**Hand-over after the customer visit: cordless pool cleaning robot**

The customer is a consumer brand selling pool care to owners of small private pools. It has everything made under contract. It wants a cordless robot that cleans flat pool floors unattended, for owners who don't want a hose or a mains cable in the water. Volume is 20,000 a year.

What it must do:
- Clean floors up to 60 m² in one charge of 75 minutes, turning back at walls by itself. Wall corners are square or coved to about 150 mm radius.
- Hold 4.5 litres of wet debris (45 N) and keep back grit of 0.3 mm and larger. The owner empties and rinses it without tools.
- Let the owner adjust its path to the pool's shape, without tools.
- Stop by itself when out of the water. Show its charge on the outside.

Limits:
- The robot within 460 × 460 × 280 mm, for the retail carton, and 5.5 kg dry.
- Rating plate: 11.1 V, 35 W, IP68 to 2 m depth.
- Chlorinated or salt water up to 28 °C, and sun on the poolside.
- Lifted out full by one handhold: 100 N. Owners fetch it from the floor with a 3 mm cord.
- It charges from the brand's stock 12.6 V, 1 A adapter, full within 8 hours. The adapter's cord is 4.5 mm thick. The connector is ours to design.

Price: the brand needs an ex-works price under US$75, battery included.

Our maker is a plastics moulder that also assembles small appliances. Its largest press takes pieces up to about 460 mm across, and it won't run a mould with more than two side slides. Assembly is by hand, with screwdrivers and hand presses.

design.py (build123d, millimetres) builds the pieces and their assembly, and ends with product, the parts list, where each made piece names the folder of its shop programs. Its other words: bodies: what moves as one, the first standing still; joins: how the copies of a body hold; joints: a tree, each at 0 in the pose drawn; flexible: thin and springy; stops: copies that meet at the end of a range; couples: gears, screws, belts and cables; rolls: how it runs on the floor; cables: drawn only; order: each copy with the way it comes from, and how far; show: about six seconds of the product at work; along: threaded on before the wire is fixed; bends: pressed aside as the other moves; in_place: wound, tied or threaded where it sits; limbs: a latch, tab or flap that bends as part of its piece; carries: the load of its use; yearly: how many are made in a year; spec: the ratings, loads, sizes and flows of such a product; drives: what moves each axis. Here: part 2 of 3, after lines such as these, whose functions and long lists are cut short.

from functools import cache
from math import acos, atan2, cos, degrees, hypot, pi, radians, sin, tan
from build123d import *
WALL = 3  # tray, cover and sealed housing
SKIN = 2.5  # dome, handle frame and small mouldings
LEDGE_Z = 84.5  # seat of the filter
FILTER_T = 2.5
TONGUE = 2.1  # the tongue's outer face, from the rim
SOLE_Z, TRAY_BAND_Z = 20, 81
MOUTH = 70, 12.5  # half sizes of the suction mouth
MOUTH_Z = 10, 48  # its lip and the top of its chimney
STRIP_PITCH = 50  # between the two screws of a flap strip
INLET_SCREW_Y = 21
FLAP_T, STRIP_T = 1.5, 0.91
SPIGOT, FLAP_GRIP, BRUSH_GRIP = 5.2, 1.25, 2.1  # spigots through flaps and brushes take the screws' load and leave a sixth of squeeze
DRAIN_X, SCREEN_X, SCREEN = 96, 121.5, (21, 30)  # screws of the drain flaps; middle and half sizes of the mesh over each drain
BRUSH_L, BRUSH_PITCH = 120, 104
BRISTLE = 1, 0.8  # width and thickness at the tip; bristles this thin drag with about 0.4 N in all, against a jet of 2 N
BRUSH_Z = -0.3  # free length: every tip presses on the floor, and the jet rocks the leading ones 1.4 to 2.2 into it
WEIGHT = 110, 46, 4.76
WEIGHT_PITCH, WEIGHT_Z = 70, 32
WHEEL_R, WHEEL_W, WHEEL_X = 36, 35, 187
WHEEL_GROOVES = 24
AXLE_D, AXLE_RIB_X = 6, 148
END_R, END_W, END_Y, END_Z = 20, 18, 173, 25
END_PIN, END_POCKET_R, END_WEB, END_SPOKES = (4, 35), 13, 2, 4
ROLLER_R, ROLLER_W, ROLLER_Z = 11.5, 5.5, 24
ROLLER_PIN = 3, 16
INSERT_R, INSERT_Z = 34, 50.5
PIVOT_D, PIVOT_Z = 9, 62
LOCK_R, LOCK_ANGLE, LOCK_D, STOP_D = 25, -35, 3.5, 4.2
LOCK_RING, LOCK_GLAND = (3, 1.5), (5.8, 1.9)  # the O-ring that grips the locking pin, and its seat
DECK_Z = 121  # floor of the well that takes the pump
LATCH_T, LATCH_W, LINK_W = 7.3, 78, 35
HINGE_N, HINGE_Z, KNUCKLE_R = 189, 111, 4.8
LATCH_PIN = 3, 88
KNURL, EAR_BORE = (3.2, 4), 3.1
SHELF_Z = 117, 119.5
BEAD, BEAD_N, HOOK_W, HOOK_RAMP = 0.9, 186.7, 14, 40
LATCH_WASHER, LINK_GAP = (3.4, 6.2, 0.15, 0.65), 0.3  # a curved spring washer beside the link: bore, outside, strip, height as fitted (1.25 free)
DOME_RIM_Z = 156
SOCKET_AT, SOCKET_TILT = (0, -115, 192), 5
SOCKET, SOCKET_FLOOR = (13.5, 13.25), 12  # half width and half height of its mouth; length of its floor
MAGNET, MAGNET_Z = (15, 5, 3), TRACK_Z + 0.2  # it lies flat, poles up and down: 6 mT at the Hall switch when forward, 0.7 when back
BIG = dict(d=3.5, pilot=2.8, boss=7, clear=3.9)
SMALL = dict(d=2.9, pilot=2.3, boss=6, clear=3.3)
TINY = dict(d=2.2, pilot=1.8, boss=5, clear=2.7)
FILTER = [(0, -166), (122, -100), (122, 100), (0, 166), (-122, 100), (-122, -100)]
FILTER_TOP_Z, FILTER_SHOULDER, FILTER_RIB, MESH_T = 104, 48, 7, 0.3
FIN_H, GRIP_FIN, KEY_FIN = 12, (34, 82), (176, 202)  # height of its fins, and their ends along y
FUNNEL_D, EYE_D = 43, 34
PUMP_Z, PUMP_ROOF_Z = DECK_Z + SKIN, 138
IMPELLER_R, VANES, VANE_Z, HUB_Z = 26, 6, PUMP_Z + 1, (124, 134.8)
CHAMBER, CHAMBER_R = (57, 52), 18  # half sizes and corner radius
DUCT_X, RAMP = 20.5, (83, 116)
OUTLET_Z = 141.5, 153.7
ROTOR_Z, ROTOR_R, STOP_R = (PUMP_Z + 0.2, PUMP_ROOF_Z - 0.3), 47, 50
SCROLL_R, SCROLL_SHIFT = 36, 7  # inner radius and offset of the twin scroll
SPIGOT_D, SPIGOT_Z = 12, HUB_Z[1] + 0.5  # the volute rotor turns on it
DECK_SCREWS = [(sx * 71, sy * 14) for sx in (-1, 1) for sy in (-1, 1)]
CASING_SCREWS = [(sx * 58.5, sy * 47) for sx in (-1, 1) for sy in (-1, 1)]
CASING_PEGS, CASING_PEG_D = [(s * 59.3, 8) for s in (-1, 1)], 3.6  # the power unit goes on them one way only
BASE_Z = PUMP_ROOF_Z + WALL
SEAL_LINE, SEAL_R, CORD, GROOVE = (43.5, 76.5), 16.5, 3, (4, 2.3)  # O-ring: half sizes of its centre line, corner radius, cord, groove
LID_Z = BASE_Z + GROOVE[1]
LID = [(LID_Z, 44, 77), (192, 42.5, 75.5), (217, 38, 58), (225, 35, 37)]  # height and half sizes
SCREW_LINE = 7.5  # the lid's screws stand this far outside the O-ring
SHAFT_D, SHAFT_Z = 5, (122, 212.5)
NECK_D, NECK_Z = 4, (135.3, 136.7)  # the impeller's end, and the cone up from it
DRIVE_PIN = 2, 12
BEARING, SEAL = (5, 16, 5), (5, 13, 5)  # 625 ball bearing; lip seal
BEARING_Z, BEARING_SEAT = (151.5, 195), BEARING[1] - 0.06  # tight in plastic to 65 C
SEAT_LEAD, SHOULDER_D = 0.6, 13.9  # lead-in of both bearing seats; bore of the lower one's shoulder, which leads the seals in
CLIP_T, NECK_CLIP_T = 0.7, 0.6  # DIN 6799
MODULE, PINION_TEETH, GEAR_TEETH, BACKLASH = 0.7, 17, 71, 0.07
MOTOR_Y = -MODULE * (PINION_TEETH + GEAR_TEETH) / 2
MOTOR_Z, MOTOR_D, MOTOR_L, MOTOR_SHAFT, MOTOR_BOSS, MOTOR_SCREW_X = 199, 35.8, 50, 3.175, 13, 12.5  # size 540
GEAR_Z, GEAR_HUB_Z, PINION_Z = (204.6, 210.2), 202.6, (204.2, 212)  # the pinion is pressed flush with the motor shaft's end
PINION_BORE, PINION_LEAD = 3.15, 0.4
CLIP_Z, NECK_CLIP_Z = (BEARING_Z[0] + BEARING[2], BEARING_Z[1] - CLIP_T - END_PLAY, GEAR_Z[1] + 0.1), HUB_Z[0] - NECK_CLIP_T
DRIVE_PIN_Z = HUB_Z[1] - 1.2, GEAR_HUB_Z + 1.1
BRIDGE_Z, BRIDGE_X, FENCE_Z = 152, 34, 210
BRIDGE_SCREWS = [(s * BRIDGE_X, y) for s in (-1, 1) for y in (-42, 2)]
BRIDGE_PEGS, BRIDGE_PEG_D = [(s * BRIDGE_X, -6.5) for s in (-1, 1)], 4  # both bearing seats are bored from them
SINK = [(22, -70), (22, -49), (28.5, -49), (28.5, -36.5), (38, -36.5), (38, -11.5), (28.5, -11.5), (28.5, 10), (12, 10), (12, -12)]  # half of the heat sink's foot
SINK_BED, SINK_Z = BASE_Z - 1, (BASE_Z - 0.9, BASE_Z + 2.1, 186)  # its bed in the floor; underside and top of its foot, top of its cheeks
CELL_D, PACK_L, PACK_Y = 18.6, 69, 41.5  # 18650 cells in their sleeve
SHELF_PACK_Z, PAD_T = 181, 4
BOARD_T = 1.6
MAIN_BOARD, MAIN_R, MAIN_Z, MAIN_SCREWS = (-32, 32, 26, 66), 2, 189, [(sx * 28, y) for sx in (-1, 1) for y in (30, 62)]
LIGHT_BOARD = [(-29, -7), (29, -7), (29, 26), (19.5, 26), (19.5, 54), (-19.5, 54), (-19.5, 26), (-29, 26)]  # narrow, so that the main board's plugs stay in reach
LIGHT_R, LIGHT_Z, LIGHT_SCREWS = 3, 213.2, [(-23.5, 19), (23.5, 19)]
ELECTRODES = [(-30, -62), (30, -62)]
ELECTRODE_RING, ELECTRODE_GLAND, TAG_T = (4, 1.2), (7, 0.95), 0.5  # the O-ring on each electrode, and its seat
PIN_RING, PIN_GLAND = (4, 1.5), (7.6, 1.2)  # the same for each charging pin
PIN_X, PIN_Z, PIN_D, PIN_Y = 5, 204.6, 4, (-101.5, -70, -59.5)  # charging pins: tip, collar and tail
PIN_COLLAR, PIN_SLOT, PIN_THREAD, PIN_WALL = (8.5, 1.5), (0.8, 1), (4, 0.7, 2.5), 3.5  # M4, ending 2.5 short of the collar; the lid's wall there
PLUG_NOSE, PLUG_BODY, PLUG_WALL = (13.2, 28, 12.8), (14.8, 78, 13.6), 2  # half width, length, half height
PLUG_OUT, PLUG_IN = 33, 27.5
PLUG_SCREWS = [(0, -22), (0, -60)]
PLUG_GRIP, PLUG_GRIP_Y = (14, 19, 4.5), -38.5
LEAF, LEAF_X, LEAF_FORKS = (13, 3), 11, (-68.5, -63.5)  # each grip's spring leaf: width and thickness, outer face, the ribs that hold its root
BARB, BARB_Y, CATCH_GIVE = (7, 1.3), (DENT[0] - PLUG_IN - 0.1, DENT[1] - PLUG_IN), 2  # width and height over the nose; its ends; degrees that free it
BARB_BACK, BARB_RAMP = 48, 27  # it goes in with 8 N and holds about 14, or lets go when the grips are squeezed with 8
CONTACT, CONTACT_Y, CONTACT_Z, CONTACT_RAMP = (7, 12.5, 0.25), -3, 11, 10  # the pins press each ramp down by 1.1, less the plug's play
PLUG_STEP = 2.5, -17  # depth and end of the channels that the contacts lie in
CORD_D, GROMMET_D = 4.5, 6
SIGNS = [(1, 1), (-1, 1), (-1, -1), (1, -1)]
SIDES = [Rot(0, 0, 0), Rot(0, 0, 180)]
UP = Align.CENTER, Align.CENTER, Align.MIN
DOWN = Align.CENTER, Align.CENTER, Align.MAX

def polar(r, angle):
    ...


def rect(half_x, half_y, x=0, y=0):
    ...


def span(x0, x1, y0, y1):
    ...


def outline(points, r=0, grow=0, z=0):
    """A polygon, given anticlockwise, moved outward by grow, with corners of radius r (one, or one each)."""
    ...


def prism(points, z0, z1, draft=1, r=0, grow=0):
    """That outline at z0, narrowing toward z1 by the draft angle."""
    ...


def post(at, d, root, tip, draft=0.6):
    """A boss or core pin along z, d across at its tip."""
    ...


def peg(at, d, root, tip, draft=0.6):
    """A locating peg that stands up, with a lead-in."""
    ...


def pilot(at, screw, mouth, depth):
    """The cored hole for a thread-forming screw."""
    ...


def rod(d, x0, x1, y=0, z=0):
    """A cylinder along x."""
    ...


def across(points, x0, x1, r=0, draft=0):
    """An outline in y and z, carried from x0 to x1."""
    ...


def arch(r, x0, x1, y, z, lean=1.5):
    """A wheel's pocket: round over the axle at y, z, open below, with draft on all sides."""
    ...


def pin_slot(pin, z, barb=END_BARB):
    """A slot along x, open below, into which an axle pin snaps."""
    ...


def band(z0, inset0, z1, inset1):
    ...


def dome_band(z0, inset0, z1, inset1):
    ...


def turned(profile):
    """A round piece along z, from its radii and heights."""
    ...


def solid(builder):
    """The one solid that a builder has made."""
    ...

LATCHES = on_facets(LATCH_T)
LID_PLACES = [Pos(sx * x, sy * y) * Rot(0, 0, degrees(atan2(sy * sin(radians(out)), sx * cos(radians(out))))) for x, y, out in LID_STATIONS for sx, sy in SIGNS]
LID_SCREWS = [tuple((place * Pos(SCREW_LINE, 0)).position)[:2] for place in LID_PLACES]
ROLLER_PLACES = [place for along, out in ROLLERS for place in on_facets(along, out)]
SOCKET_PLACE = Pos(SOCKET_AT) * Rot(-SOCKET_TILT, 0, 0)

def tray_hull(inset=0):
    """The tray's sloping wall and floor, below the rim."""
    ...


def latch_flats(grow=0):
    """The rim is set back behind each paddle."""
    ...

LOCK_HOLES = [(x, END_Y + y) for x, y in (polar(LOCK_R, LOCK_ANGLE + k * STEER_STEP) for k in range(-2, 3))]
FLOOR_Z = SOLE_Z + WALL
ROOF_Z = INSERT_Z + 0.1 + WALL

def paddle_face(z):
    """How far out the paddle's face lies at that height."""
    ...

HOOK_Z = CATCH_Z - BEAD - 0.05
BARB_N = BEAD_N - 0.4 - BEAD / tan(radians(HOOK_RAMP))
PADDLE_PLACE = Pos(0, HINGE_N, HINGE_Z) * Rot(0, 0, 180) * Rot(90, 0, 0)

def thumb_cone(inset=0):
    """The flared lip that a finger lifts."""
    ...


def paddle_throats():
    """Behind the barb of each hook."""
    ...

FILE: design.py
@cache
def make_latch_paddle():
    half, top = LATCH_W / 2, paddle_face(HINGE_Z)
    hook = [(BARB_N - 2.3, HOOK_Z - 1.1), (paddle_face(77) - 1, HOOK_Z - 1.4), (paddle_face(77) - 1, HOOK_Z + BEAD + 0.1), (BARB_N - 0.5, HOOK_Z + BEAD),
            (BARB_N - 2.3, HOOK_Z - 0.3)]
    with BuildPart() as blade:
        add(across([(paddle_face(66) - SKIN, 66), (paddle_face(66), 66), (top, HINGE_Z), (top - SKIN, HINGE_Z)], -half, half))
        add(thumb_cone())
        add(thumb_cone(2.3), mode=Mode.SUBTRACT)
        add([rod(2 * KNUCKLE_R + 0.04, s * (LINK_W / 2 + 0.2), s * half, HINGE_N, HINGE_Z) for s in (-1, 1)])
        add([across(span(HINGE_N, top - 1, HINGE_Z - KNUCKLE_R - 0.02, HINGE_Z), s * (LINK_W / 2 + 0.2), s * half) for s in (-1, 1)])
        add([across(hook, s * (half - HOOK_W), s * half) for s in (-1, 1)])
        add(paddle_throats(), mode=Mode.SUBTRACT)
    with BuildPart() as paddle:
        add(PADDLE_PLACE.inverse() * blade.part)
        shape = [(-half, 6), (-half, -35), (-24, -41.5), (0, -44), (24, -41.5), (half, -35), (half, 6)]
        add(prism(shape, -KNUCKLE_R - 2, 22, 0.7, [0, 9, 40, 80, 40, 9, 0], -0.02), mode=Mode.INTERSECT)
        add(prism(span(-LINK_W / 2 - LINK_GAP, LINK_W / 2 + LINK_GAP, -KNUCKLE_R - 0.8, 8), -KNUCKLE_R - 1, 8, -0.7), mode=Mode.SUBTRACT)
        with Locations((0, -KNUCKLE_R - 0.5, KNUCKLE_R + 9.6)):
            Sphere(10, mode=Mode.SUBTRACT)  # dimple under the link
        add(rod(LATCH_PIN[0] + 0.25, -half - 1, half + 1), mode=Mode.SUBTRACT)
    return solid(paddle)


def make_latch_link():
    """The middle knuckle: its tail stands in the cover's pocket and backs the pin. z runs along the pin."""
    back, top = 182.15 - HINGE_N, SHELF_Z[0] - HINGE_Z - 0.2
    with BuildPart() as link:
        for way in (1, -1):
            add(prism([(back, top - 2.2), (-KNUCKLE_R + 0.5, top - 3), (-KNUCKLE_R + 0.5, -KNUCKLE_R), (KNUCKLE_R, -KNUCKLE_R),
                       (KNUCKLE_R, KNUCKLE_R + 0.4), (back, top)],
                      0, way * LINK_W / 2, 0.6, [0, 0, 4.4, 4.4, 4.4, 0]))
            add(post((0, 0), LATCH_PIN[0] + 0.15, way * LINK_W / 2, 0), mode=Mode.SUBTRACT)
        with Locations((KNUCKLE_R - 0.4, -0.8, 0)):
            Box(2, 2.4, 6)  # the nib on its face
    return solid(link)


def latch_pin_profile():
    (d, length), (band, wide) = LATCH_PIN, KNURL
    end = length / 2
    return [(0, -end), (d / 2 - 0.4, -end), (d / 2, 0.6 - end), (d / 2, end - wide - 0.4), (band / 2, end - wide), (band / 2, end), (0, end)]


def make_latch_pin():
    """Its knurled end bites in the ear that it enters by."""
    return turned(latch_pin_profile())


# ---------------------------------------------------------------- wheels and steering

RIM_SEAT = WHEEL_R - 3.2  # where the tread is moulded on
HUB_END = -19, 10  # ends of the side wheel's hub; z points outward


def make_side_wheel():
    half, web = WHEEL_W / 2, 6
    with BuildPart() as wheel:
        with BuildSketch(Plane.XZ):
            Polygon((AXLE_D / 2 + 0.15, HUB_END[1]), (AXLE_D / 2 + 0.42, HUB_END[0]), (5.6, HUB_END[0]), (6, web - SKIN), (RIM_SEAT - 2.8, web - SKIN),
                    (RIM_SEAT - 2.4, -half), (RIM_SEAT - 0.4, -half),
                    (RIM_SEAT, 0), (RIM_SEAT - 0.4, half), (RIM_SEAT - 2.4, half), (RIM_SEAT - 2.8, web), (6.2, web), (6, HUB_END[1]), align=None)
        revolve(axis=Axis.Z)
        add([Rot(0, 0, 60 * k) * prism(span(5, RIM_SEAT - 1.5, -0.9, 0.9), web - 1, -12, 0.6) for k in range(6)])  # spokes
        add([Rot(0, 0, 60 * k) * prism(span(5, 10, -0.8, 0.8), web - 1, web + 2.5, 1) for k in range(6)])
    return solid(wheel)


def make_tyre():
    half = WHEEL_W / 2
    with BuildPart() as tyre:
        with BuildSketch(Plane.XZ):
            with BuildLine():
                Polyline((WHEEL_R - 1.2, -half), (RIM_SEAT - 0.4, -half), (RIM_SEAT, 0), (RIM_SEAT - 0.4, half), (WHEEL_R - 1.2, half))
                ThreePointArc((WHEEL_R - 1.2, half), (WHEEL_R, 0), (WHEEL_R - 1.2, -half))
            make_face()
        revolve(axis=Axis.Z)
        grooves = [prism(rect(2, 1.9, WHEEL_R + 0.6), way * 2, way * (half + 1), -1.2, 0.6) for way in (1, -1)]
        add([Rot(0, 0, (k + row / 2 + 0.25) * 360 / WHEEL_GROOVES) * groove for row, groove in enumerate(grooves) for k in range(WHEEL_GROOVES)], mode=Mode.SUBTRACT)
    return solid(tyre)


AXLE_HEAD_X = WHEEL_X + HUB_END[1] + 0.4
AXLE_GRIP = AXLE_HEAD_X - AXLE_RIB_X
AXLE_HEAD, AXLE_TIP, AXLE_CHAMFER, AXLE_GROOVE = (10, 2), 3.5, 0.5, 5  # groove for a DIN 6799 clip


def make_wheel_axle():
    with BuildPart() as axle:
        Cylinder(AXLE_HEAD[0] / 2, AXLE_HEAD[1], align=UP)
        Cylinder(AXLE_D / 2, AXLE_GRIP + AXLE_TIP, align=DOWN)
        chamfer(axle.edges().group_by(Axis.Z)[0] + axle.edges().group_by(Axis.Z)[-1], AXLE_CHAMFER)
        with BuildSketch(Plane.XY.offset(-AXLE_GRIP)):
            Circle(AXLE_D)
            Circle(AXLE_GROOVE / 2, mode=Mode.SUBTRACT)
        extrude(amount=-CLIP_T - 0.05, mode=Mode.SUBTRACT)
    return solid(axle)


def make_end_wheel_half():
    """Two of these, pegged and welded, make a wheel with a hollow rim and pockets between its spokes."""
    half, bore, pocket = END_W / 2, END_PIN[0] / 2 + 0.15, END_POCKET_R
    with BuildPart() as wheel:
        with BuildSketch(Plane.XZ):
            with BuildLine():
                ThreePointArc((END_R, 0), (END_R - 1.6, half - 3.6), (pocket + 0.8, half))
                Polyline((pocket + 0.8, half), (pocket, half), (pocket - 0.3, END_WEB), (4.7, END_WEB), (4.5, half + 1.4), (bore + 0.1, half + 1.4), (bore, 0),
                         (pocket + 1.9, 0), (pocket + 2.1, half - 3.4))
                ThreePointArc((pocket + 2.1, half - 3.4), (END_R - 3, 3), (END_R - 2.3, 0))
                Line((END_R - 2.3, 0), (END_R, 0))
            make_face()
        revolve(axis=Axis.Z)
        add([Rot(0, 0, 45 + k * 360 / END_SPOKES) * prism(span(3.5, pocket + 0.7, -1.5, 1.5), END_WEB - 1, half - 0.4) for k in range(END_SPOKES)])
        add(post(polar(9, 45), 2, 0, -1.5, 0))
        add(post(polar(9, 135), 2.04, 0, 1.8, 0), mode=Mode.SUBTRACT)
    return solid(wheel)


def make_roller():
    half, bore = ROLLER_W / 2, ROLLER_PIN[0] / 2 + 0.15
    with BuildPart() as roller:
        with BuildSketch(Plane.XZ):
            with BuildLine():
                flank = [(ROLLER_R - 2.4, half), (ROLLER_R - 3.2, half), (ROLLER_R - 3.8, 1.5), (4.2, 1.5), (3.8, half + 0.3), (bore, half + 0.3)]
                Polyline(*flank, *[(r, -z) for r, z in flank[::-1]])
                ThreePointArc((ROLLER_R - 2.4, -half), (ROLLER_R, 0), flank[0])
            make_face()
        revolve(axis=Axis.Z)
    return solid(roller)


def insert_body(inset=0):
    with BuildPart() as body:
        add(post((0, END_Y), 2 * (INSERT_R - inset) - 1.4, INSERT_Z + bool(inset), 12, 1))
        add(tray_hull(inset), mode=Mode.INTERSECT)
        add(arch(END_R + 2.5 + inset, -END_W / 2 - 2 - inset, END_W / 2 + 2 + inset, END_Y, END_Z), mode=Mode.SUBTRACT)
        if inset:
            add(prism(rect(END_PIN[1] / 2 + 2.5, 4.4, 0, END_Y), END_Z + 4.5, SOLE_Z, -1, 1), mode=Mode.SUBTRACT)
    return body.part


LOCK_AT = LOCK_HOLES[2]
STOP_AT = -LOCK_AT[0], LOCK_AT[1]


@cache
def make_steering_insert():
    with BuildPart() as insert:
        add(insert_body())
        add(insert_body(SKIN), mode=Mode.SUBTRACT)
        add(Pos(0, END_Y) * pin_slot(END_PIN, END_Z), mode=Mode.SUBTRACT)
        # Pivot, socket of the locking pin and stop peg, both in a web from the wheel's hood to the wall
        add([post((0, END_Y), PIVOT_D, END_Z + END_R + 3, PIVOT_Z + 0.2), post(LOCK_AT, LOCK_GLAND[0] + 2.4, SOLE_Z + 1, INSERT_Z),
             post(STOP_AT, STOP_D, SOLE_Z + 1, ROOF_Z)])
        add([Pos(*at) * Rot(0, 0, angle) * prism(span(-9.7, 7.3, -1.2, 1.2), SOLE_Z + 1, INSERT_Z - 0.5, 0.6)
             for at, angle in ((LOCK_AT, LOCK_ANGLE), (STOP_AT, 180 - LOCK_ANGLE))])
        add([pilot((0, END_Y), BIG, PIVOT_Z + 0.2, -13), post(LOCK_AT, LOCK_D + 0.1, INSERT_Z + 1, FLOOR_Z),
             post(LOCK_AT, LOCK_GLAND[0], INSERT_Z + 1, INSERT_Z - LOCK_GLAND[1])], mode=Mode.SUBTRACT)
    return solid(insert)


def make_locking_pin():
    with BuildPart() as pin:
        add(post((0, 0), LOCK_D - 0.2, 0, -11))
        Cylinder(4.5, 2, align=UP)
        add(prism(rect(4, 1.2), 2, 11, 1, 0.8))
        chamfer(pin.edges().group_by(Axis.Z)[0], 0.6)
    return solid(pin)



def filter_vault(inset=0, foot=LEDGE_Z):
    rise = FILTER_TOP_Z - LEDGE_Z
    lean = lambda z: -(z + inset - LEDGE_Z) * FILTER_SHOULDER / rise
    return Solid.make_loft([outline(FILTER, 0, lean(foot), foot), outline(FILTER, 0, -FILTER_SHOULDER, FILTER_TOP_Z - inset)], ruled=True)


@cache
def make_filter_frame():
    rim = [Vector(*p) for p in FILTER]
    top = [Vector(v.X, v.Y) for p in rim for v in [min(outline(FILTER, 0, -FILTER_SHOULDER).vertices(), key=lambda c: (Vector(c) - p).length)]]
    foot = [a + (b - a) * 0.2 for a, b in zip(rim, top)]
    windows = [[foot[k - 1], foot[k], top[k], top[k - 1]] for k in range(6)] + [[Vector(), top[k - 1], top[k]] for k in range(6)]
    with BuildPart() as frame:
        add(band(LEDGE_Z, TONGUE, LEDGE_Z + FILTER_T, TONGUE + 0.05))
        add(latch_flats(TONGUE + 0.1), mode=Mode.SUBTRACT)
        add(filter_vault())
        add(filter_vault(FILTER_T, LEDGE_Z - 1), mode=Mode.SUBTRACT)
        add([prism([(p.X, p.Y) for p in window], LEDGE_Z - 1, FILTER_TOP_Z + 1, -1, 3, -FILTER_RIB / 2) for window in windows], mode=Mode.SUBTRACT)
        # Two fins to lift it by, and one at each nose: upside down, these land on the tray's wall and keep the cover 7 off its seat
        add([side * prism(span(-1.1, 1.1, *ends), foot - 1, foot + FIN_H, 1, 0.8)
             for side in SIDES for ends, foot in ((GRIP_FIN, FILTER_TOP_Z), (KEY_FIN, LEDGE_Z + FILTER_T))])
    return solid(frame)


def make_filter_mesh():
    with BuildPart() as mesh:
        add(filter_vault(FILTER_T))
        add(filter_vault(FILTER_T + MESH_T, LEDGE_Z - 1), mode=Mode.SUBTRACT)
    return solid(mesh)


def strip_holes(d):
    return [((s * STRIP_PITCH / 2, 0), d) for s in (-1, 1)]


# Flat pieces: outline, corner radius, holes, thickness
INLET_FLAP = span(-MOUTH[0] - 4, MOUTH[0] + 4, -INLET_SCREW_Y - MOUTH[1] - 4, 6), 5, strip_holes(SPIGOT + 0.3), FLAP_T
DRAIN_FLAP = span(-32, 32, DRAIN_X - SCREEN_X - SCREEN[0] - 1.5, 6), 4, strip_holes(SPIGOT + 0.3), FLAP_T
FLAP_STRIP = rect(31, 4.5), 2, strip_holes(SMALL["clear"]), STRIP_T
TRIM_WEIGHT = rect(WEIGHT[0] / 2, WEIGHT[1] / 2), 6, [((s * WEIGHT_PITCH / 2, 0), 5) for s in (-1, 1)], WEIGHT[2]
PACK_PAD = rect(28, 19), 3, [], PAD_T


def flat_piece(points, r, holes, thickness):
    with BuildPart() as piece:
        with BuildSketch() as shape:
            Polygon(*points, align=None)
            fillet(shape.vertices(), r)
            for at, d in holes:
                with Locations(at):
                    Circle(d / 2, mode=Mode.SUBTRACT)
        extrude(amount=thickness)
    return solid(piece)


def make_inlet_flap():
    return flat_piece(*INLET_FLAP)


def make_drain_flap():
    return flat_piece(*DRAIN_FLAP)


def make_drain_screen():
    return flat_piece(rect(*SCREEN), 2, [], MESH_T)


def make_flap_strip():
    return flat_piece(*FLAP_STRIP)


def make_trim_weight():
    return flat_piece(*TRIM_WEIGHT)


def make_pack_pad():
    return flat_piece(*PACK_PAD)


def make_brush():
    with BuildPart() as brush:
        add(prism(rect(BRUSH_L / 2, 5), 0, -SKIN, 2, 2))
        tips = [rect(BRISTLE[0] / 2, BRISTLE[1] / 2, -45 + 5 * k + 2.5 * row, 3.6 * row - 1.8) for row in (0, 1) for k in range(19 - row)]
        add([prism(tip, BRUSH_Z - SOLE_Z, -SKIN, -1) for tip in tips])
        add([post((s * BRUSH_PITCH / 2, 0), SPIGOT + 0.3, 1, -4, 0) for s in (-1, 1)], mode=Mode.SUBTRACT)
    return solid(brush)



def ramp(low, high, other, half=90):
    """All between the height other and a duct's face, which rises from low to high at both ends."""
    line = [(-140, high), (-RAMP[1], high), (-RAMP[0], low), (RAMP[0], low), (RAMP[1], high), (140, high)]
    points = line + [(140, other), (-140, other)]
    return across(points if other > low else points[::-1], -half, half)


@cache
def make_pump_casing():
    under = OUTLET_Z[0] - SKIN
    with BuildPart() as channel:
        add(prism(rect(DUCT_X, 135), PUMP_Z, 160, -0.6, 0, -0.2))
        add(ramp(PUMP_Z, OUTLET_Z[0], 165), mode=Mode.INTERSECT)
    with BuildPart() as wings:  # they close the troughs beside the outlets
        add(dome_band(130, 1.3, DOME_RIM_Z - 0.5, 1.7))
        add(dome_band(129, 4.2, DOME_RIM_Z, 3.8), mode=Mode.SUBTRACT)
        add(prism(rect(44, 140), 128, 160), mode=Mode.INTERSECT)
    with BuildPart() as casing:
        add(prism(rect(DUCT_X + SKIN + 0.4, 135), DECK_Z, 160, 0.6))
        add(dome_band(DECK_Z - 1, 1.5, 161, 2.1), mode=Mode.INTERSECT)
        add(wings.part)
        add(ramp(DECK_Z, under, 110), mode=Mode.SUBTRACT)
        add(ramp(PUMP_ROOF_Z, OUTLET_Z[1], 165), mode=Mode.SUBTRACT)
        add([prism(rect(78, 58), DECK_Z, PUMP_Z, 1, 20), prism(rect(*CHAMBER), PUMP_Z, PUMP_ROOF_Z, 0.6, CHAMBER_R, SKIN)])
        add([post(at, BIG["boss"], PUMP_Z, PUMP_ROOF_Z) for at in CASING_SCREWS])
        add([Pos(x, y) * Rot(0, 0, degrees(atan2(y, x))) * prism(span(-5.5, 0, -2, 2), PUMP_Z, PUMP_ROOF_Z, 0.6) for x, y in CASING_SCREWS])
        add([prism(rect(*CHAMBER), PUMP_Z, PUMP_ROOF_Z + 1, -0.6, CHAMBER_R), channel.part], mode=Mode.SUBTRACT)
        add([peg(at, CASING_PEG_D, PUMP_Z, BASE_Z + 1) for at in CASING_PEGS])
        # Two ribs part the chamber into one half for each duct, and stop the volute rotor
        add([prism(span(*sorted((s * (ROTOR_R + 0.3), s * (CHAMBER[0] + 1))), -3.4, -1), PUMP_Z, PUMP_ROOF_Z, 0.6) for s in (-1, 1)])
        with BuildSketch(Plane.XZ):  # inlet funnel
            Polygon((EYE_D / 2, PUMP_Z), (FUNNEL_D / 2 - 1.6, DECK_Z - 8), (FUNNEL_D / 2 - 0.2, DECK_Z - 8), (FUNNEL_D / 2, DECK_Z), (FUNNEL_D / 2, PUMP_Z), align=None)
        revolve(axis=Axis.Z)
        add(Solid.make_cone(FUNNEL_D / 2 - 1.6, EYE_D / 2, PUMP_Z - DECK_Z + 8, Plane.XY.offset(DECK_Z - 8)), mode=Mode.SUBTRACT)
        add([pilot(at, BIG, PUMP_ROOF_Z, -13.5) for at in CASING_SCREWS] + [post(at, BIG["clear"], DECK_Z, PUMP_Z, 0) for at in DECK_SCREWS], mode=Mode.SUBTRACT)
    return solid(casing)


def make_volute_rotor():
    """Two mirrored scrolls with one mouth, here toward -y. It has neither floor nor roof, so the pump's pressure doesn't clamp it, and the chamber
    is so wide that the mouth is never shut: the swirl turns it with 0.045 N m or more, against 0.015 of friction on its small hub."""
    low, top = ROTOR_Z
    spoke_z, centre = SPIGOT_Z + 0.2, (0, -SCROLL_SHIFT)
    with BuildPart() as spokes:
        add([Rot(0, 0, 45 + 90 * k) * prism(span(0, 50, -2, 2), top, spoke_z, 2) for k in range(4)])
        add(post(centre, 2 * SCROLL_R + 2, top, low), mode=Mode.INTERSECT)
    with BuildPart() as rotor:
        add([post(centre, 2 * SCROLL_R + 4, top, low), prism(span(-DUCT_X - 2.2, DUCT_X + 2.2, -60, 0), top, low, 0.6)])
        add([prism(span(-60, 0, -1.15, 1.15), top, low, 0.6), prism(span(-60, 2.4 - ROTOR_R, -4, 4), top, low, 0.6)])  # its shoe seals on one rib
        add(post((0, 0), 2 * ROTOR_R - 0.3, top, low), mode=Mode.INTERSECT)
        add(prism(span(0, STOP_R, -1.15, 1.15), top, low, 0.6))  # this blade stops and seals on the other
        add([post(centre, 2 * SCROLL_R - 0.3, low, top), prism(span(-DUCT_X + 0.2, DUCT_X - 0.2, -61, 0), low, top, 0.6)], mode=Mode.SUBTRACT)
        add([spokes.part, post((0, 0), SPIGOT_D + 6, top, spoke_z, 2)])
        add(post((0, 0), SPIGOT_D + 0.4, spoke_z, top, 0), mode=Mode.SUBTRACT)
        add([post((x, y - SCROLL_SHIFT), 1.6, low, PUMP_Z, 10) for x, y in (polar(SCROLL_R + 1, angle) for angle in (-30, 90, 210))])  # it stands on three pips
    return solid(rotor)


def pin_pocket(mouth, z):
    """A drive pin lies in it, along y, and its ends keep the pin in. The pin presses on it with 5 MPa at the peak torque."""
    d, length = DRIVE_PIN
    floor = z + (d / 2 if z > mouth else -d / 2)
    return prism(rect(d / 2 + 0.04, length / 2 + 0.2), floor, mouth, -0.6)

def make_impeller():
    """Straight radial vanes, since it pumps in both directions."""
    with BuildPart() as impeller:
        with Locations((0, 0, HUB_Z[1])):
            Cylinder(IMPELLER_R, 2.2, align=DOWN)
        add([post((0, 0), 8.5, HUB_Z[1] - 1, HUB_Z[0], 2), prism(rect(2.8, DRIVE_PIN[1] / 2 + 2), HUB_Z[1] - 1, DRIVE_PIN_Z[0] - 3, 2, 1.5)])
        add([Rot(0, 0, 90 + k * 360 / VANES) * prism(span(3.5, IMPELLER_R - 0.2, -1, 1), HUB_Z[1] - 1, VANE_Z, 1) for k in range(VANES)])
        add([post((0, 0), NECK_D + 0.08, *HUB_Z, 0), pin_pocket(HUB_Z[1], DRIVE_PIN_Z[0])], mode=Mode.SUBTRACT)
    return solid(impeller)


# ---------------------------------------------------------------- sealed power unit: all

SHAFT_CHAMFER, DRIVE_HOLE = 0.35, DRIVE_PIN[0] + 0.05
CLIP_GROOVE, NECK_GROOVE = (4, CLIP_T + 0.1), (3.2, NECK_CLIP_T + 0.1)  # DIN 6799


def make_shaft():
    """The groove and the hole of the impeller's end lie on a thinner neck, so only a smooth cone meets the seals' lips on the way in."""
    (low, high), r, neck = SHAFT_Z, SHAFT_D / 2, NECK_D / 2
    with BuildPart() as shaft:
        with BuildSketch(Plane.XZ):
            Polygon((0, low), (neck, low), (neck, NECK_Z[0]), (r, NECK_Z[1]), (r, high), (0, high), align=None)
        revolve(axis=Axis.Z)
        rims = shaft.edges().filter_by(GeomType.CIRCLE).group_by(Axis.Z)
        chamfer(rims[0] + rims[-1], SHAFT_CHAMFER)
        for z, (root, wide) in [(NECK_CLIP_Z, NECK_GROOVE), *((z, CLIP_GROOVE) for z in CLIP_Z)]:
            with BuildSketch(Plane.XY.offset(z - 0.05)):
                Circle(SHAFT_D)
                Circle(root / 2, mode=Mode.SUBTRACT)
            extrude(amount=wide, mode=Mode.SUBTRACT)
        with Locations([(0, 0, z) for z in DRIVE_PIN_Z]):
            Cylinder(DRIVE_HOLE / 2, 2 * SHAFT_D, rotation=(90, 0, 0), mode=Mode.SUBTRACT)
    return solid(shaft)


def teeth(count, phase, z0, z1):
    """An involute spur wheel, 20 degrees, with the middle of one tooth at the angle phase."""
    pitch = MODULE * count / 2
    base, tip, root = pitch * cos(radians(20)), pitch + MODULE, pitch - 1.25 * MODULE
    involute = lambda r: tan(acos(base / r)) - acos(base / r)
    half = lambda r: degrees((pi * MODULE / 2 - BACKLASH) / 2 / pitch + involute(pitch) - involute(max(r, base)))
    start, edges = max(root, base), []
    for k in range(count):
        at = lambda r, side, k=k: Vector(*polar(r, phase + k * 360 / count + side * half(r)), z0)
        middle = (start + tip) / 2
        edges += [Edge.make_three_point_arc(at(start, s), at(middle, s), at(tip, s)) for s in (-1, 1)]
        edges += [Edge.make_line(at(tip, -1), at(tip, 1)), Edge.make_line(at(root, 1), at(root, -1, k + 1))]
        edges += [Edge.make_line(at(root, s), at(start, s)) for s in (-1, 1) if start > root]
    return Solid.extrude(Face(Wire(edges)), (0, 0, z1 - z0))


def make_gear():
    with BuildPart() as gear:
        add(teeth(GEAR_TEETH, -90 + 180 / GEAR_TEETH, *GEAR_Z))
        add([post((0, 0), 41, GEAR_Z[0] - 1, GEAR_Z[0] + 1.6, 5), post((0, 0), 41, GEAR_Z[1] + 1, GEAR_Z[1] - 1.6, 5)], mode=Mode.SUBTRACT)
        add([post((0, 0), 10.5, GEAR_Z[0] + 2, GEAR_HUB_Z, 1), post((0, 0), 10.5, GEAR_Z[1] - 2, GEAR_Z[1], 1)])
        add(prism(rect(2.7, DRIVE_PIN[1] / 2 + 2), GEAR_Z[0] + 2, GEAR_HUB_Z, 1, 1.5))
        add([post((0, 0), SHAFT_D + 0.06, GEAR_HUB_Z, GEAR_Z[1], 0), pin_pocket(GEAR_HUB_Z, DRIVE_PIN_Z[1])], mode=Mode.SUBTRACT)
    return solid(gear)


def make_pinion():
    """Its countersunk end goes first onto the motor's shaft."""
    width = PINION_Z[1] - PINION_Z[0]
    with BuildPart() as pinion:
        add(teeth(PINION_TEETH, 0, 0, width))
        with Locations((0, 0, width)):
            CounterSinkHole(PINION_BORE / 2, PINION_BORE / 2 + PINION_LEAD, counter_sink_angle=90)
    return solid(pinion)


def seal_ring(grow, z0, z1, draft=0):
    """The plan of the O-ring's line, moved out by grow."""
    return prism(rect(*SEAL_LINE), z0, z1, draft, SEAL_R, grow)


def sink_foot(z0, z1, draft, grow=0):
    radii = [2] * (len(SINK) - 1) + [11.5]
    return prism(SINK + [(-x, y) for x, y in SINK[::-1]], z0, z1, draft, radii + radii[::-1], grow)


def make_heat_sink():
    """Its cheeks take the motor's 11 W through heat paste, and its foot is bedded on 2 mm of floor that the pump's water sweeps.
    That is 5 K/W beside the air's 8, so the can stays under 65 C in a pool of 28. The paste is not drawn"""
    under, floor, top = SINK_Z
    inner = lambda z: MOTOR_D / 2 + 0.15 + tan(radians(1)) * (z - (MOTOR_Z - MOTOR_L + 7))
    outer = lambda z: inner(top) + 2 + tan(radians(1)) * (top - z)
    with BuildPart() as cheeks:
        with BuildSketch(Plane.XZ):
            Polygon((inner(floor) - 1, floor), (outer(floor) + 1.5, floor), (outer(floor + 1.5), floor + 1.5), (outer(top), top), (inner(top), top),
                    (inner(floor + 1), floor + 1), align=None)
        revolve(axis=Axis.Z)
        add([side * prism([(0, 0), (30, 40), (-30, 40)], floor, top + 1, -1.2) for side in SIDES], mode=Mode.SUBTRACT)
    with BuildPart() as sink:
        add(sink_foot(under, floor, 3))
        add(Pos(0, MOTOR_Y) * cheeks.part)
        add(post((0, MOTOR_Y), 29, floor, under, 4), mode=Mode.SUBTRACT)  # clear of the motor's terminals
    return solid(sink)


TOWER_Z = BEARING_Z[0] + BEARING[2] + SEAT_LEAD


def lead_in(d, mouth, way):
    """A cone of 30 degrees into a bore on the z axis, d across at its mouth."""
    return post((0, 0), d - 3 * tan(radians(30)), mouth, mouth + 1.5 * way, 30)


@cache
def make_motor_base(stock=0):
    """The floor of the sealed unit, which is also the roof of the pump and of its ducts. stock: what is left for boring."""
    with BuildPart() as tongues:
        add(ramp(PUMP_ROOF_Z, OUTLET_Z[1], 165, DUCT_X + WALL))
        add(ramp(PUMP_ROOF_Z + 2.4, OUTLET_Z[1] + 2, 166), mode=Mode.SUBTRACT)
        add(dome_band(130, 1.4, 161, 1.9), mode=Mode.INTERSECT)
    with BuildPart() as land:
        add(seal_ring(4, BASE_Z, LID_Z))
        add([place * prism(span(3, SCREW_LINE + 3.4, -3.6, 3.6), BASE_Z, LID_Z, 0, [0, 3, 3, 0]) for place in LID_PLACES])
        add(seal_ring(-2.65, LID_Z, LID_Z + 2, 8))  # it leads the lid in and locates it
        add(seal_ring(-4.2, BASE_Z, LID_Z + 2, -1), mode=Mode.SUBTRACT)
    with BuildPart() as groove:
        add(seal_ring(GROOVE[0] / 2, BASE_Z, LID_Z))
        add(seal_ring(-GROOVE[0] / 2, BASE_Z, LID_Z), mode=Mode.SUBTRACT)
    with BuildPart() as base:
        add(prism(rect(64, 91), PUMP_ROOF_Z, BASE_Z, 1, 24))
        add([side * prism(span(-DUCT_X - WALL, DUCT_X + WALL, RAMP[0], 95), PUMP_ROOF_Z, BASE_Z, 0) for side in SIDES], mode=Mode.SUBTRACT)
        add([tongues.part, land.part])
        add(groove.part, mode=Mode.SUBTRACT)
        add(sink_foot(SINK_BED, BASE_Z + 0.5, -3, 0.2), mode=Mode.SUBTRACT)
        # Tower for two lip seals and the lower bearing, and under it the spigot of the volute rotor
        add([post((0, 0), BEARING[1] + 5, BASE_Z, TOWER_Z), post((0, 0), SPIGOT_D, PUMP_ROOF_Z, SPIGOT_Z + 0.4),
             post((0, 0), SPIGOT_D - 0.8, SPIGOT_Z + 0.4, SPIGOT_Z, 45)])
        add([post((0, 0), 7.5, BASE_Z, SPIGOT_Z), post((0, 0), SEAL[1] - stock, BEARING_Z[0], BASE_Z, 0.6 * bool(stock)),
             post((0, 0), BEARING_SEAT - stock, BEARING_Z[0], 165, 0)], mode=Mode.SUBTRACT)
        add([lead_in(SHOULDER_D, BEARING_Z[0], -1), lead_in(BEARING_SEAT + SEAT_LEAD * 1.15, TOWER_Z, -1)], mode=Mode.SUBTRACT)
        # Cradle of the pack, bosses of the bridge, and holes
        add([prism(rect(1, 16, s * (PACK_L / 2 + 1.2), PACK_Y), BASE_Z, BASE_Z + 12) for s in (-1, 1)])
        add([prism(rect(6, 0.9, sx * 20, PACK_Y + sy * (1.5 * CELL_D + 0.9)), BASE_Z, BASE_Z + 11) for sx, sy in SIGNS])
        add([post(at, BIG["boss"], BASE_Z, BRIDGE_Z) for at in BRIDGE_SCREWS])
        add([prism(span(x - 1, x + 1, y, y + 6), BASE_Z, BRIDGE_Z, 0.6) for x, y in BRIDGE_PEGS])
        add([shape for at in BRIDGE_PEGS for shape in (post(at, BRIDGE_PEG_D, BASE_Z, BRIDGE_Z), peg(at, BRIDGE_PEG_D, BRIDGE_Z, BRIDGE_Z + SKIN + 1, 0))])
        add([pilot(at, BIG, BRIDGE_Z, -11.2) for at in BRIDGE_SCREWS], mode=Mode.SUBTRACT)
        add([post(at, SMALL["clear"], LID_Z, PUMP_ROOF_Z, 1) for at in LID_SCREWS], mode=Mode.SUBTRACT)
        add([post(at, CASING_PEG_D + 0.2, PUMP_ROOF_Z, BASE_Z, 0) for at in CASING_PEGS], mode=Mode.SUBTRACT)
        add([post(at, 4.2, LID_Z, PUMP_ROOF_Z, 1) for at in ELECTRODES], mode=Mode.SUBTRACT)
        add([post(at, ELECTRODE_GLAND[0], PUMP_ROOF_Z, PUMP_ROOF_Z + ELECTRODE_GLAND[1]) for at in ELECTRODES], mode=Mode.SUBTRACT)
        add([post(at, BIG["clear"], PUMP_ROOF_Z, BASE_Z, 0) for at in CASING_SCREWS], mode=Mode.SUBTRACT)
    return solid(base)


def lid_body(inset=0):
    heights = [LID_Z - bool(inset), LID[1][0] - inset * 0.3, LID[2][0] - inset * 0.7, LID[3][0] - inset]
    with BuildPart() as body:
        add(Solid.make_loft([outline(rect(x - inset, y - inset * lean), 17 - inset, 0, z)
                             for (_, x, y), z, lean in zip(LID, heights, (1, 1, 0.75, 0.2))], ruled=True))
        if inset:  # room for the charging pins' tags and nuts; the nuts' flats lie under its ceiling, which keeps them from turning
            back = PIN_Y[1] + PIN_WALL - tan(radians(0.5)) * (PIN_Z - 190)
            add([prism(span(-10, 10, back, -40), 190, PIN_Z + 3.6, 0.5), prism(span(-10, 10, back, back + 1.6), 190, PIN_Z + 4.3, 0.5)])
        else:
            add(prism(span(-13, 13, PIN_Y[1] - 0.8, -40), 190, PIN_Z + 6.5, 1, 3))
    return solid(body)


def pin_seats(reach=0):
    """A hole and an O-ring's gland for each charging pin, and one flat for both collars."""
    along_y, half = Plane.XZ.location, PIN_COLLAR[0] / 2 + 0.3
    holes = [along_y * post((x, PIN_Z), d, -PIN_Y[1], -PIN_Y[1] - deep, 0) for x in (-PIN_X, PIN_X) for d, deep in ((PIN_D + 0.1, PIN_WALL + 2), PIN_GLAND)]
    return [along_y * prism(rect(PIN_X + half, half, 0, PIN_Z), -PIN_Y[1], 4 + reach - PIN_Y[1], 0, half - 0.2), *holes]


@cache
def make_motor_lid():
    """The flange runs out under all the screws' bosses; a rib joins them to each other, and another each to the wall."""
    with BuildPart() as rib:
        add(seal_ring(SCREW_LINE + 1.1, LID_Z, LID_Z + 9, 1))
        add(seal_ring(SCREW_LINE - 1.1, LID_Z, LID_Z + 9, -1), mode=Mode.SUBTRACT)
    with BuildPart() as lid:
        add(lid_body())
        add([seal_ring(SCREW_LINE + 3.9, LID_Z, LID_Z + WALL, 1), rib.part])
        add([post(at, SMALL["boss"] + 0.8, LID_Z, LID_Z + 11) for at in LID_SCREWS])
        add([place * prism(span(-1.5, SCREW_LINE - 2, -1.2, 1.2), LID_Z, LID_Z + 10) for place in LID_PLACES])
        add(lid_body(WALL), mode=Mode.SUBTRACT)
        add([pilot(at, {"pilot": 2.45}, LID_Z, 9) for at in LID_SCREWS], mode=Mode.SUBTRACT)
        add(pin_seats(), mode=Mode.SUBTRACT)
    return solid(lid)


BRIDGE_TOP_Z = MOTOR_Z + WALL


def pack_room():
    return prism(span(-70, 70, 11, 100), SHELF_PACK_Z, BRIDGE_Z - 1, -1)


@cache
def make_motor_bridge(stock=0):
    """Carries the motor, the upper bearing and both boards, and holds the pack down."""
    box, shelf_top = span(-28.7, 28.7, -53, 24), SHELF_PACK_Z + SKIN
    with BuildPart() as fence:  # it keeps the leads off the gears
        add(prism(box, BRIDGE_TOP_Z, FENCE_Z, 0.7, 5))
        add([prism(box, BRIDGE_TOP_Z, FENCE_Z, -0.7, 5, -1.9), prism(span(-40, 40, 12, 40), BRIDGE_TOP_Z, FENCE_Z, -1)], mode=Mode.SUBTRACT)
    with BuildPart() as bridge:
        add([prism(box, BRIDGE_TOP_Z, BRIDGE_Z, -0.7, 5), fence.part])
        add([prism(span(s * (BRIDGE_X - 1.4) - 6, s * (BRIDGE_X - 1.4) + 6, *ends), BRIDGE_Z, BRIDGE_Z + SKIN, 1, 2)
             for s in (-1, 1) for ends in ((-47.5, -36.5), (-11, 7.5))])
        add(prism(span(-35, 35, 12, 67), SHELF_PACK_Z, shelf_top, 1, 5))
        add([prism(span(x - 1, x + 1, 17, 61), SHELF_PACK_Z + 1, MAIN_Z - 2.4) for x in (-33.6, 33.6, -14, 14)])
        add([post(at, TINY["boss"], shelf_top - 1, MAIN_Z) for at in MAIN_SCREWS])
        add(prism(box, MOTOR_Z, BRIDGE_Z - 1, -0.7, 5, -SKIN), mode=Mode.SUBTRACT)
        add(pack_room(), mode=Mode.SUBTRACT)
        add([post(at, TINY["boss"], BRIDGE_TOP_Z - 1, LIGHT_Z) for at in LIGHT_SCREWS])
        add(post((0, 0), BEARING[1] + 5, MOTOR_Z + 1, BEARING_Z[1] - SEAT_LEAD))
        add(lead_in(BEARING_SEAT + SEAT_LEAD * 1.15, BEARING_Z[1] - SEAT_LEAD, 1), mode=Mode.SUBTRACT)
        # One peg's hole is square, the other a slot: they touch it only along lines, which give, so there is neither play nor a jam
        add([prism(rect(BRIDGE_PEG_D / 2 + play, BRIDGE_PEG_D / 2 - 0.02, *at), BRIDGE_Z, BRIDGE_Z + 4, 0, 0.8) for at, play in zip(BRIDGE_PEGS, (-0.02, 0.3))],
            mode=Mode.SUBTRACT)
        add([post((0, 0), BEARING_SEAT - stock, 190, BEARING_Z[1] + BEARING[2], 0), post((0, 0), 13, 195, 205, 0),
             post((0, MOTOR_Y), MOTOR_BOSS + 0.1, 198, 205, 0)], mode=Mode.SUBTRACT)
        add([post((s * MOTOR_SCREW_X, MOTOR_Y), 3.4, 198, 205, 0) for s in (-1, 1)] + [post(at, BIG["clear"], BRIDGE_Z, BRIDGE_Z + 4, 0) for at in BRIDGE_SCREWS],
            mode=Mode.SUBTRACT)
        add([pilot(at, TINY, MAIN_Z, -6.2) for at in MAIN_SCREWS] + [pilot(at, TINY, LIGHT_Z, -8) for at in LIGHT_SCREWS], mode=Mode.SUBTRACT)
    return solid(bridge)


def make_main_board():
    return flat_piece(span(*MAIN_BOARD), MAIN_R, [(at, TINY["clear"]) for at in MAIN_SCREWS], BOARD_T)


def make_light_board():
    return flat_piece(LIGHT_BOARD, LIGHT_R, [(at, TINY["clear"]) for at in LIGHT_SCREWS], BOARD_T)


PIN_TIP, PIN_TAIL = PIN_Y[1] - PIN_Y[0], PIN_Y[1] - PIN_Y[2]


def pin_profile(tail=PIN_D):
    """z points out of the lid, from the collar's seat. tail: the diameter of the threaded end."""
    r, (collar, thick), run_out = PIN_D / 2, PIN_COLLAR, PIN_THREAD[2]
    step = [(tail / 2, -run_out), (r, 0.5 - run_out)] if tail < PIN_D else []
    return [(0, PIN_TAIL), (tail / 2 - 0.35, PIN_TAIL), (tail / 2, PIN_TAIL + 0.6), *step, (r, 0), (collar / 2, 0), (collar / 2, thick), (r, thick),
            (r, PIN_TIP - 1), (r - 0.4, PIN_TIP), (0, PIN_TIP)]


def make_contact_pin():
    """A screwdriver in its tip draws it into its nut, and the collar squeezes the O-ring."""
    with BuildPart() as pin:
        add(turned(pin_profile()))
        with Locations((0, 0, PIN_TIP)):
            Box(2 * PIN_D, *PIN_SLOT, align=DOWN, mode=Mode.SUBTRACT)
    return solid(pin)


# ---------------------------------------------------------------- charging plug

def plug_body(way, inset=0):
    """The outer form of the upper (1) or lower (-1) half; with inset, its hollow."""
    (nose_x, nose, nose_z), (body_x, length, body_z) = PLUG_NOSE, PLUG_BODY
    step, channel_end = PLUG_STEP
    blocks = [(span(-body_x, body_x, -length, -nose), body_z, 3), (span(-nose_x, nose_x, -nose - 8, channel_end if inset and way > 0 else -6), nose_z, 2.6),
              (span(-nose_x + 0.2, nose_x - 0.2, channel_end - 7, 0), nose_z - (step if way > 0 else 0.2), 2.6)]
    shapes = []
    for points, high, r in blocks:
        block = prism(points, 0, way * (high - inset), 1, r, -inset)
        shapes.append(block if inset else block.fillet(r - 0.9, block.edges().group_by(Axis.Z)[-1 if way > 0 else 0]))
    return shapes


def plug_openings(way):
    """For both grips, their barbs and the grommet."""
    length, high, _ = PLUG_GRIP
    grips = [prism(rect(4, length / 2 + 0.1, s * 14, PLUG_GRIP_Y), way * (high / 2 + 0.1), -way, -1) for s in (-1, 1)]
    barbs = [prism(span(s * 12.5 - 2.5, s * 12.5 + 2.5, BARB_Y[0] - 0.3, BARB_Y[1] + 0.3), way * (BARB[0] / 2 + 0.2), -way, -1) for s in (-1, 1)]
    return [*grips, *barbs, Plane.XZ.location * post((0, 0), GROMMET_D, PLUG_BODY[1] - 4, PLUG_BODY[1] + 2, 0)]


def plug_half(way):
    with BuildPart() as half:
        add(plug_body(way))
        add(plug_body(way, PLUG_WALL), mode=Mode.SUBTRACT)
        add(plug_openings(way), mode=Mode.SUBTRACT)
        # Forks for the roots of the grips' leaves, a stop behind each grip, and a rib that pinches the cord
        add([prism(rect(3.7, 0.8, s * 9.8, y), way * (PLUG_BODY[2] - 1), way * 1, 0.6) for s in (-1, 1) for y in LEAF_FORKS])
        add([prism(rect(LEAF[1] / 2 + 0.02, 5, s * (LEAF_X - LEAF[1] / 2), sum(LEAF_FORKS) / 2), way * LEAF[0] / 2, 0, -0.5) for s in (-1, 1)], mode=Mode.SUBTRACT)
        add([prism(rect(0.7, 5, s * 6.1, PLUG_GRIP_Y), way * (PLUG_BODY[2] - 1), way * 4, 0.6) for s in (-1, 1)])
        add(prism(rect(6, 0.8, 0, -71), way * (PLUG_BODY[2] - 1), way * 1.8, 0.6))
    return solid(half)


def make_plug_top():
    width, _, t = CONTACT
    floor = PLUG_NOSE[2] - PLUG_STEP[0]
    with BuildPart() as top:
        add(plug_half(1))
        add(prism(span(-8, 8, -47, -30), PLUG_BODY[2] - 0.5, PLUG_BODY[2] + 2, 20, 2))  # frame of the thumb rest
        add(prism(span(-4.5, 4.5, -43.5, -33), PLUG_BODY[2] - 0.6, PLUG_BODY[2] + 3, -2, 0.6), mode=Mode.SUBTRACT)
        add(prism(span(-8.5, 8.5, -29, -23.5), PLUG_NOSE[2] - 0.7, PLUG_BODY[2] + 2, -2, 1), mode=Mode.SUBTRACT)  # hollow in front of it
        # A slot for each contact's leg, and room for its ramp to give
        add([prism(rect(width / 2 + 0.2, 0.55, x, CONTACT_Y + 0.55 - t), floor - PLUG_WALL - 0.5, floor + 1, 0) for x in (-PIN_X, PIN_X)], mode=Mode.SUBTRACT)
        add([prism(span(x - width / 2 - 0.3, x + width / 2 + 0.3, PLUG_STEP[1], -5), floor, floor + 4, -1) for x in (-PIN_X, PIN_X)], mode=Mode.SUBTRACT)
        add([post(at, SMALL["boss"], high - 1, 0) for at, high in zip(PLUG_SCREWS, (PLUG_NOSE[2], PLUG_BODY[2]))])
        add([pilot(at, SMALL, 0, 10.5) for at in PLUG_SCREWS], mode=Mode.SUBTRACT)
    return solid(top)


def make_plug_bottom():
    with BuildPart() as bottom:
        add(plug_half(-1))
        # Two heels follow the socket's floor, so that the cord can't tip the plug
        rise = tan(radians(SOCKET_TILT + 0.6)) * SOCKET_FLOOR
        heel = [(-PLUG_NOSE[1] - 3, -12), (-PLUG_IN, 0.15 - SOCKET[1] - rise), (SOCKET_FLOOR - PLUG_IN, 0.15 - SOCKET[1]), (SOCKET_FLOOR - PLUG_IN + 4, -12)]
        add([across(heel, x - 0.9, x + 0.9) for x in (-8, 8)])
        add([post(at, 9.5, 1 - high, 0) for at, high in zip(PLUG_SCREWS, (PLUG_NOSE[2], PLUG_BODY[2]))])
        add([post(at, 6.2, -14, -2) for at in PLUG_SCREWS] + [post(at, SMALL["clear"], -3, 1, 0) for at in PLUG_SCREWS], mode=Mode.SUBTRACT)
    return solid(bottom)


LEAF_ROOT = LEAF_FORKS[1] + 1


def make_plug_grip():
    """A button on a spring leaf, whose barb catches in the socket's dent. z points out of the plug's side, from the leaf's outer face."""
    (length, high, proud), (wide, thick) = PLUG_GRIP, LEAF
    rear, front = (y - PLUG_GRIP_Y for y in BARB_Y)
    top, side = PLUG_BODY[0] + proud - LEAF_X, PLUG_NOSE[0] - LEAF_X
    barb = [(rear, 0), (front, 0), (front, side), (front - BARB[1] / tan(radians(BARB_RAMP)), side + BARB[1]),
            (rear + BARB[1] / tan(radians(BARB_BACK)), side + BARB[1]), (rear, side)]
    with BuildPart() as catch:
        with BuildSketch(Plane.XZ):
            Polygon(*barb, align=None)
        extrude(amount=BARB[0], both=True)
        add(prism(span(rear - 1, front + 1, -BARB[0] / 2, BARB[0] / 2), 0, top), mode=Mode.INTERSECT)
    with BuildPart() as grip:
        add(prism(rect(length / 2, high / 2), -thick, top - 0.8, 1, 2.6))
        fillet(grip.edges().group_by(Axis.Z)[-1], 1.5)
        add([prism(rect(0.8, high / 2 - 2, x), top - 1.5, top, 8, 0.5) for x in (-4.2, -1.4, 1.4, 4.2)])
        add([prism(span(LEAF_FORKS[0] - 2 - PLUG_GRIP_Y, front + 0.2, -wide / 2, wide / 2), -thick, 0, 0, 1), catch.part])
        add(prism(rect(1.6, wide / 2 - 1, sum(LEAF_FORKS) / 2 - PLUG_GRIP_Y), 0, 1.2))  # this lug between the forks takes the barb's pull
        add(prism(rect(length / 2 - 2, high / 2 - 2), -thick, top - 2.8, 1, 1), mode=Mode.SUBTRACT)
    return solid(grip)


CONTACT_R, CONTACT_LEG = 0.5, 9  # inner radius of its bend; length of the leg that the cord is soldered to


def make_plug_contact():
    """Its ramp lies on z = 0 and runs back along -x; its leg hangs from x = 0."""
    width, length, t = CONTACT
    foot, back = Vector(*polar(CONTACT_LEG, CONTACT_RAMP - 90)), Vector(*polar(t, CONTACT_RAMP + 180))
    knee = -t * tan(radians(45 - CONTACT_RAMP / 2)), -t
    with BuildPart() as contact:
        with BuildSketch(Plane.XZ) as side:
            Polygon((0, 0), (-length, 0), (-length, -t), knee, foot + back, foot, align=None)
            fillet(side.vertices().sort_by_distance((0, 0))[0], CONTACT_R + t)
            fillet(side.vertices().sort_by_distance(knee)[0], CONTACT_R)
        extrude(amount=width / 2, both=True)
    return solid(contact)


# ---------------------------------------------------------------- bought parts

def ring(bore, outside, z0, z1):
    with BuildPart() as part:
        with BuildSketch(Plane.XY.offset(z0)):
            Circle(outside / 2)
            Circle(bore / 2, mode=Mode.SUBTRACT)
        extrude(amount=z1 - z0)
    return solid(part)


def pan_screw(d, length, head, high, point):
    with BuildPart() as screw:
        with BuildSketch(Plane.XZ):
            tip = d * (0.1 if point > 1 else 0.38)
            Polygon((0, -length), (tip, -length), (d / 2, point - length), (d / 2, 0), (head / 2, 0), (head / 2, high * 0.55), (head * 0.33, high),
                    (0, high), align=None)
        revolve(axis=Axis.Z)
        with Locations((0, 0, high)):
            Box(d, d / 4, high, mode=Mode.SUBTRACT)
            Box(d / 4, d, high, mode=Mode.SUBTRACT)
    return solid(screw)


def tapping_screw(screw, length):
    return pan_screw(screw["d"], length, round(1.9 * screw["d"], 1), round(0.83 * screw["d"], 1), 0.8 * screw["d"])


def machine_screw(d, length):
    return pan_screw(d, length, *{3: (5.6, 2.4), 4: (8, 3.1)}[d], 0.12 * d)  # ISO 7045


def o_ring(bore, cord):
    with BuildPart() as part:
        Torus((bore + cord) / 2, cord / 2)
    return solid(part)


def make_cord_grommet():
    """z points out of the plug, from the outer face of its wall."""
    r, neck, inner = CORD_D / 2, GROMMET_D / 2, -PLUG_WALL - 0.05
    return turned([(r, inner - 1.5), (4.5, inner - 1.5), (4.5, inner), (neck, inner), (neck, 0), (3.7, 0), (3.2, 1.5), (r, 1.5)])


def nut(d, flats, high, collar=0):
    with BuildPart() as part:
        with BuildSketch():
            RegularPolygon(flats / 2, 6, major_radius=False)
        extrude(amount=high)
        Cylinder(flats * 0.47, high + collar, align=UP)
        Cylinder(d / 2, 20, mode=Mode.SUBTRACT)
    return solid(part)


def e_clip(groove, outside, thickness=CLIP_T):
    with BuildPart() as clip:
        with BuildSketch():
            Circle(outside / 2)
            Circle(groove / 2, mode=Mode.SUBTRACT)
            Polygon((0, -groove * 0.42), (outside, -groove * 0.5), (outside, groove * 0.5), (0, groove * 0.42), align=None, mode=Mode.SUBTRACT)
        extrude(amount=thickness)
    return solid(clip)


def dowel(d, length):
    with BuildPart() as pin:
        Cylinder(d / 2, length, align=UP)
        chamfer(pin.edges().filter_by(GeomType.CIRCLE), min(0.3, d / 10))
    return solid(pin)


def make_latch_washer():
    """Pressed down by 0.6, it pushes with 12 N and brakes the paddle with 14 N mm, which its own weight turns with 3."""
    bore, outside, strip, high = LATCH_WASHER
    r = (outside ** 2 / 4 + (high - strip) ** 2) / (2 * (high - strip))
    with BuildPart() as washer:
        with BuildSketch(Plane.XZ):
            with Locations((0, high - strip - r)):
                Circle(r + strip)
                Circle(r, mode=Mode.SUBTRACT)
        extrude(amount=outside, both=True)
        add(ring(bore, outside, -1, high + 1), mode=Mode.INTERSECT)
    return solid(washer)


def make_lip_seal():
    """Its open side, with the sprung lip, faces -z and the water."""
    bore, outside, wide = SEAL[0], SEAL[1] + 0.2, SEAL[2]  # its rubber skin is 0.2 over the seat
    with BuildPart() as seal:
        with BuildSketch(Plane.XZ):
            Polygon((outside / 2, 0), (outside / 2, wide), (bore / 2 + 0.8, wide), (bore / 2 + 0.6, 3), (bore / 2, 1.8), (bore / 2, 1.3), (bore / 2 + 0.8, 0.6),
                    (bore / 2 + 1.8, 0.6), (bore / 2 + 1.8, wide - 1.3), (outside / 2 - 1.2, wide - 1.3), (outside / 2 - 1.2, 0), align=None)
        revolve(axis=Axis.Z)
    return solid(seal)


def make_housing_seal():
    with BuildPart() as seal:
        path = outline(rect(*SEAL_LINE), SEAL_R)
        with BuildSketch(Plane(path @ 0, z_dir=path % 0)):
            Circle(CORD / 2)
        sweep(path=path)
    return solid(seal)


def make_solder_tag():
    with BuildPart() as tag:
        with BuildSketch():
            Circle(4)
            with Locations((5.5, 0)):
                SlotOverall(10, 3)
            Circle(2.15, mode=Mode.SUBTRACT)
        extrude(amount=TAG_T)
    return solid(tag)


def make_motor():
    with BuildPart() as motor:
        Cylinder(MOTOR_D / 2, MOTOR_L - 7, align=DOWN)
        fillet(motor.edges().group_by(Axis.Z)[-1], 0.9)
        Cylinder(MOTOR_D / 2 - 0.5, MOTOR_L, align=DOWN)  # end cap
        Cylinder(MOTOR_BOSS / 2, 4.5, align=UP)
        Cylinder(MOTOR_SHAFT / 2 + 0.02, 11, mode=Mode.SUBTRACT)
        with Locations((0, 0, -MOTOR_L)):
            Cylinder(MOTOR_BOSS / 2, 3, align=DOWN)  # rear bearing
        with Locations((-11.8, 0, -MOTOR_L), (11.8, 0, -MOTOR_L)):
            Box(0.4, 3.6, 6, align=DOWN)  # terminals
        with Locations((-MOTOR_SCREW_X, 0), (MOTOR_SCREW_X, 0)):
            Cylinder(1.5, 7, mode=Mode.SUBTRACT)
        with Locations((0, MOTOR_D / 2, -12), (0, -MOTOR_D / 2, -12)):
            Box(12.5, 4, 12, mode=Mode.SUBTRACT)  # cooling windows
    return solid(motor)


def make_motor_shaft():
    with BuildPart() as shaft:
        add(post((0, 0), MOTOR_SHAFT, -5.4, PINION_Z[1] - MOTOR_Z, 0))
        chamfer(shaft.edges().group_by(Axis.Z)[-1], 0.2)
    return solid(shaft)


def make_battery_pack():
    with BuildPart() as pack:
        with BuildSketch(Plane.YZ):
            with Locations((0, CELL_D)):
                Rectangle(2 * CELL_D + 12, CELL_D + 12)
                with GridLocations(CELL_D - 0.1, CELL_D - 0.1, 3, 2):
                    Circle(CELL_D / 2 + 0.05)
        extrude(amount=PACK_L / 2, both=True)
    return solid(pack)


def make_magnet():
    with BuildPart() as magnet:
        Box(*MAGNET, align=UP)
    return solid(magnet)


# ---------------------------------------------------------------- assembly

FLIP = Rot(180, 0, 0)
ALONG_X = Rot(0, 90, 0)
WHEEL_PLACES = [side * Pos(WHEEL_X, 0, WHEEL_R) * ALONG_X for side in SIDES]
END_PLACES = [Pos(0, s * END_Y, END_Z) * ALONG_X for s in (1, -1)]
ROLLER_AXES = [place * Pos(0, 0, ROLLER_Z) * ALONG_X for place in ROLLER_PLACES]
HINGES = [place * Pos(0, HINGE_N, HINGE_Z) for place in LATCHES]
DRAIN_PLACES = [side * Pos(DRAIN_X, 0, SOLE_Z - FLAP_T) * Rot(0, 0, 90) for side in SIDES]
INLET_PLACE = Pos(0, INLET_SCREW_Y, MOUTH_Z[1])
MOTOR_PLACE = Pos(0, MOTOR_Y, MOTOR_Z)
PLUG_PLACE = SOCKET_PLACE * Pos(0, -PLUG_OUT, 0)
PIN_SIDES = 1, -1, 1, -1  # the end of each hinge that its pin enters by
BRUSH_WASHER, WEIGHT_WASHER = (3.2, 9, 0, 0.8), (4.3, 9, 0, 0.8)
ALONG_Y = Rot(-90, 0, 0)
PIN_PLACES = [Pos(s * PIN_X, PIN_Y[1], PIN_Z) * ALONG_Y for s in (-1, 1)]  # z points into the lid
GRIP_PLACES = [PLUG_PLACE * Plane((s * LEAF_X, PLUG_GRIP_Y, 0), (0, 1, 0), (s, 0, 0)).location for s in (-1, 1)]


def at_height(points, z, turn=Location()):
    return [Pos(*at, z) * turn for at in points]


if __name__ == "__main__":
    paddle, link, latch_pin = make_latch_paddle(), make_latch_link(), make_latch_pin()
    wheel, tyre, axle, axle_clip = make_side_wheel(), make_tyre(), make_wheel_axle(), e_clip(AXLE_GROOVE, 11)
    wheel_half, end_pin, roller, roller_pin = make_end_wheel_half(), dowel(*END_PIN), make_roller(), dowel(*ROLLER_PIN)
    drain_flap, strip, brush, weight = make_drain_flap(), make_flap_strip(), make_brush(), make_trim_weight()
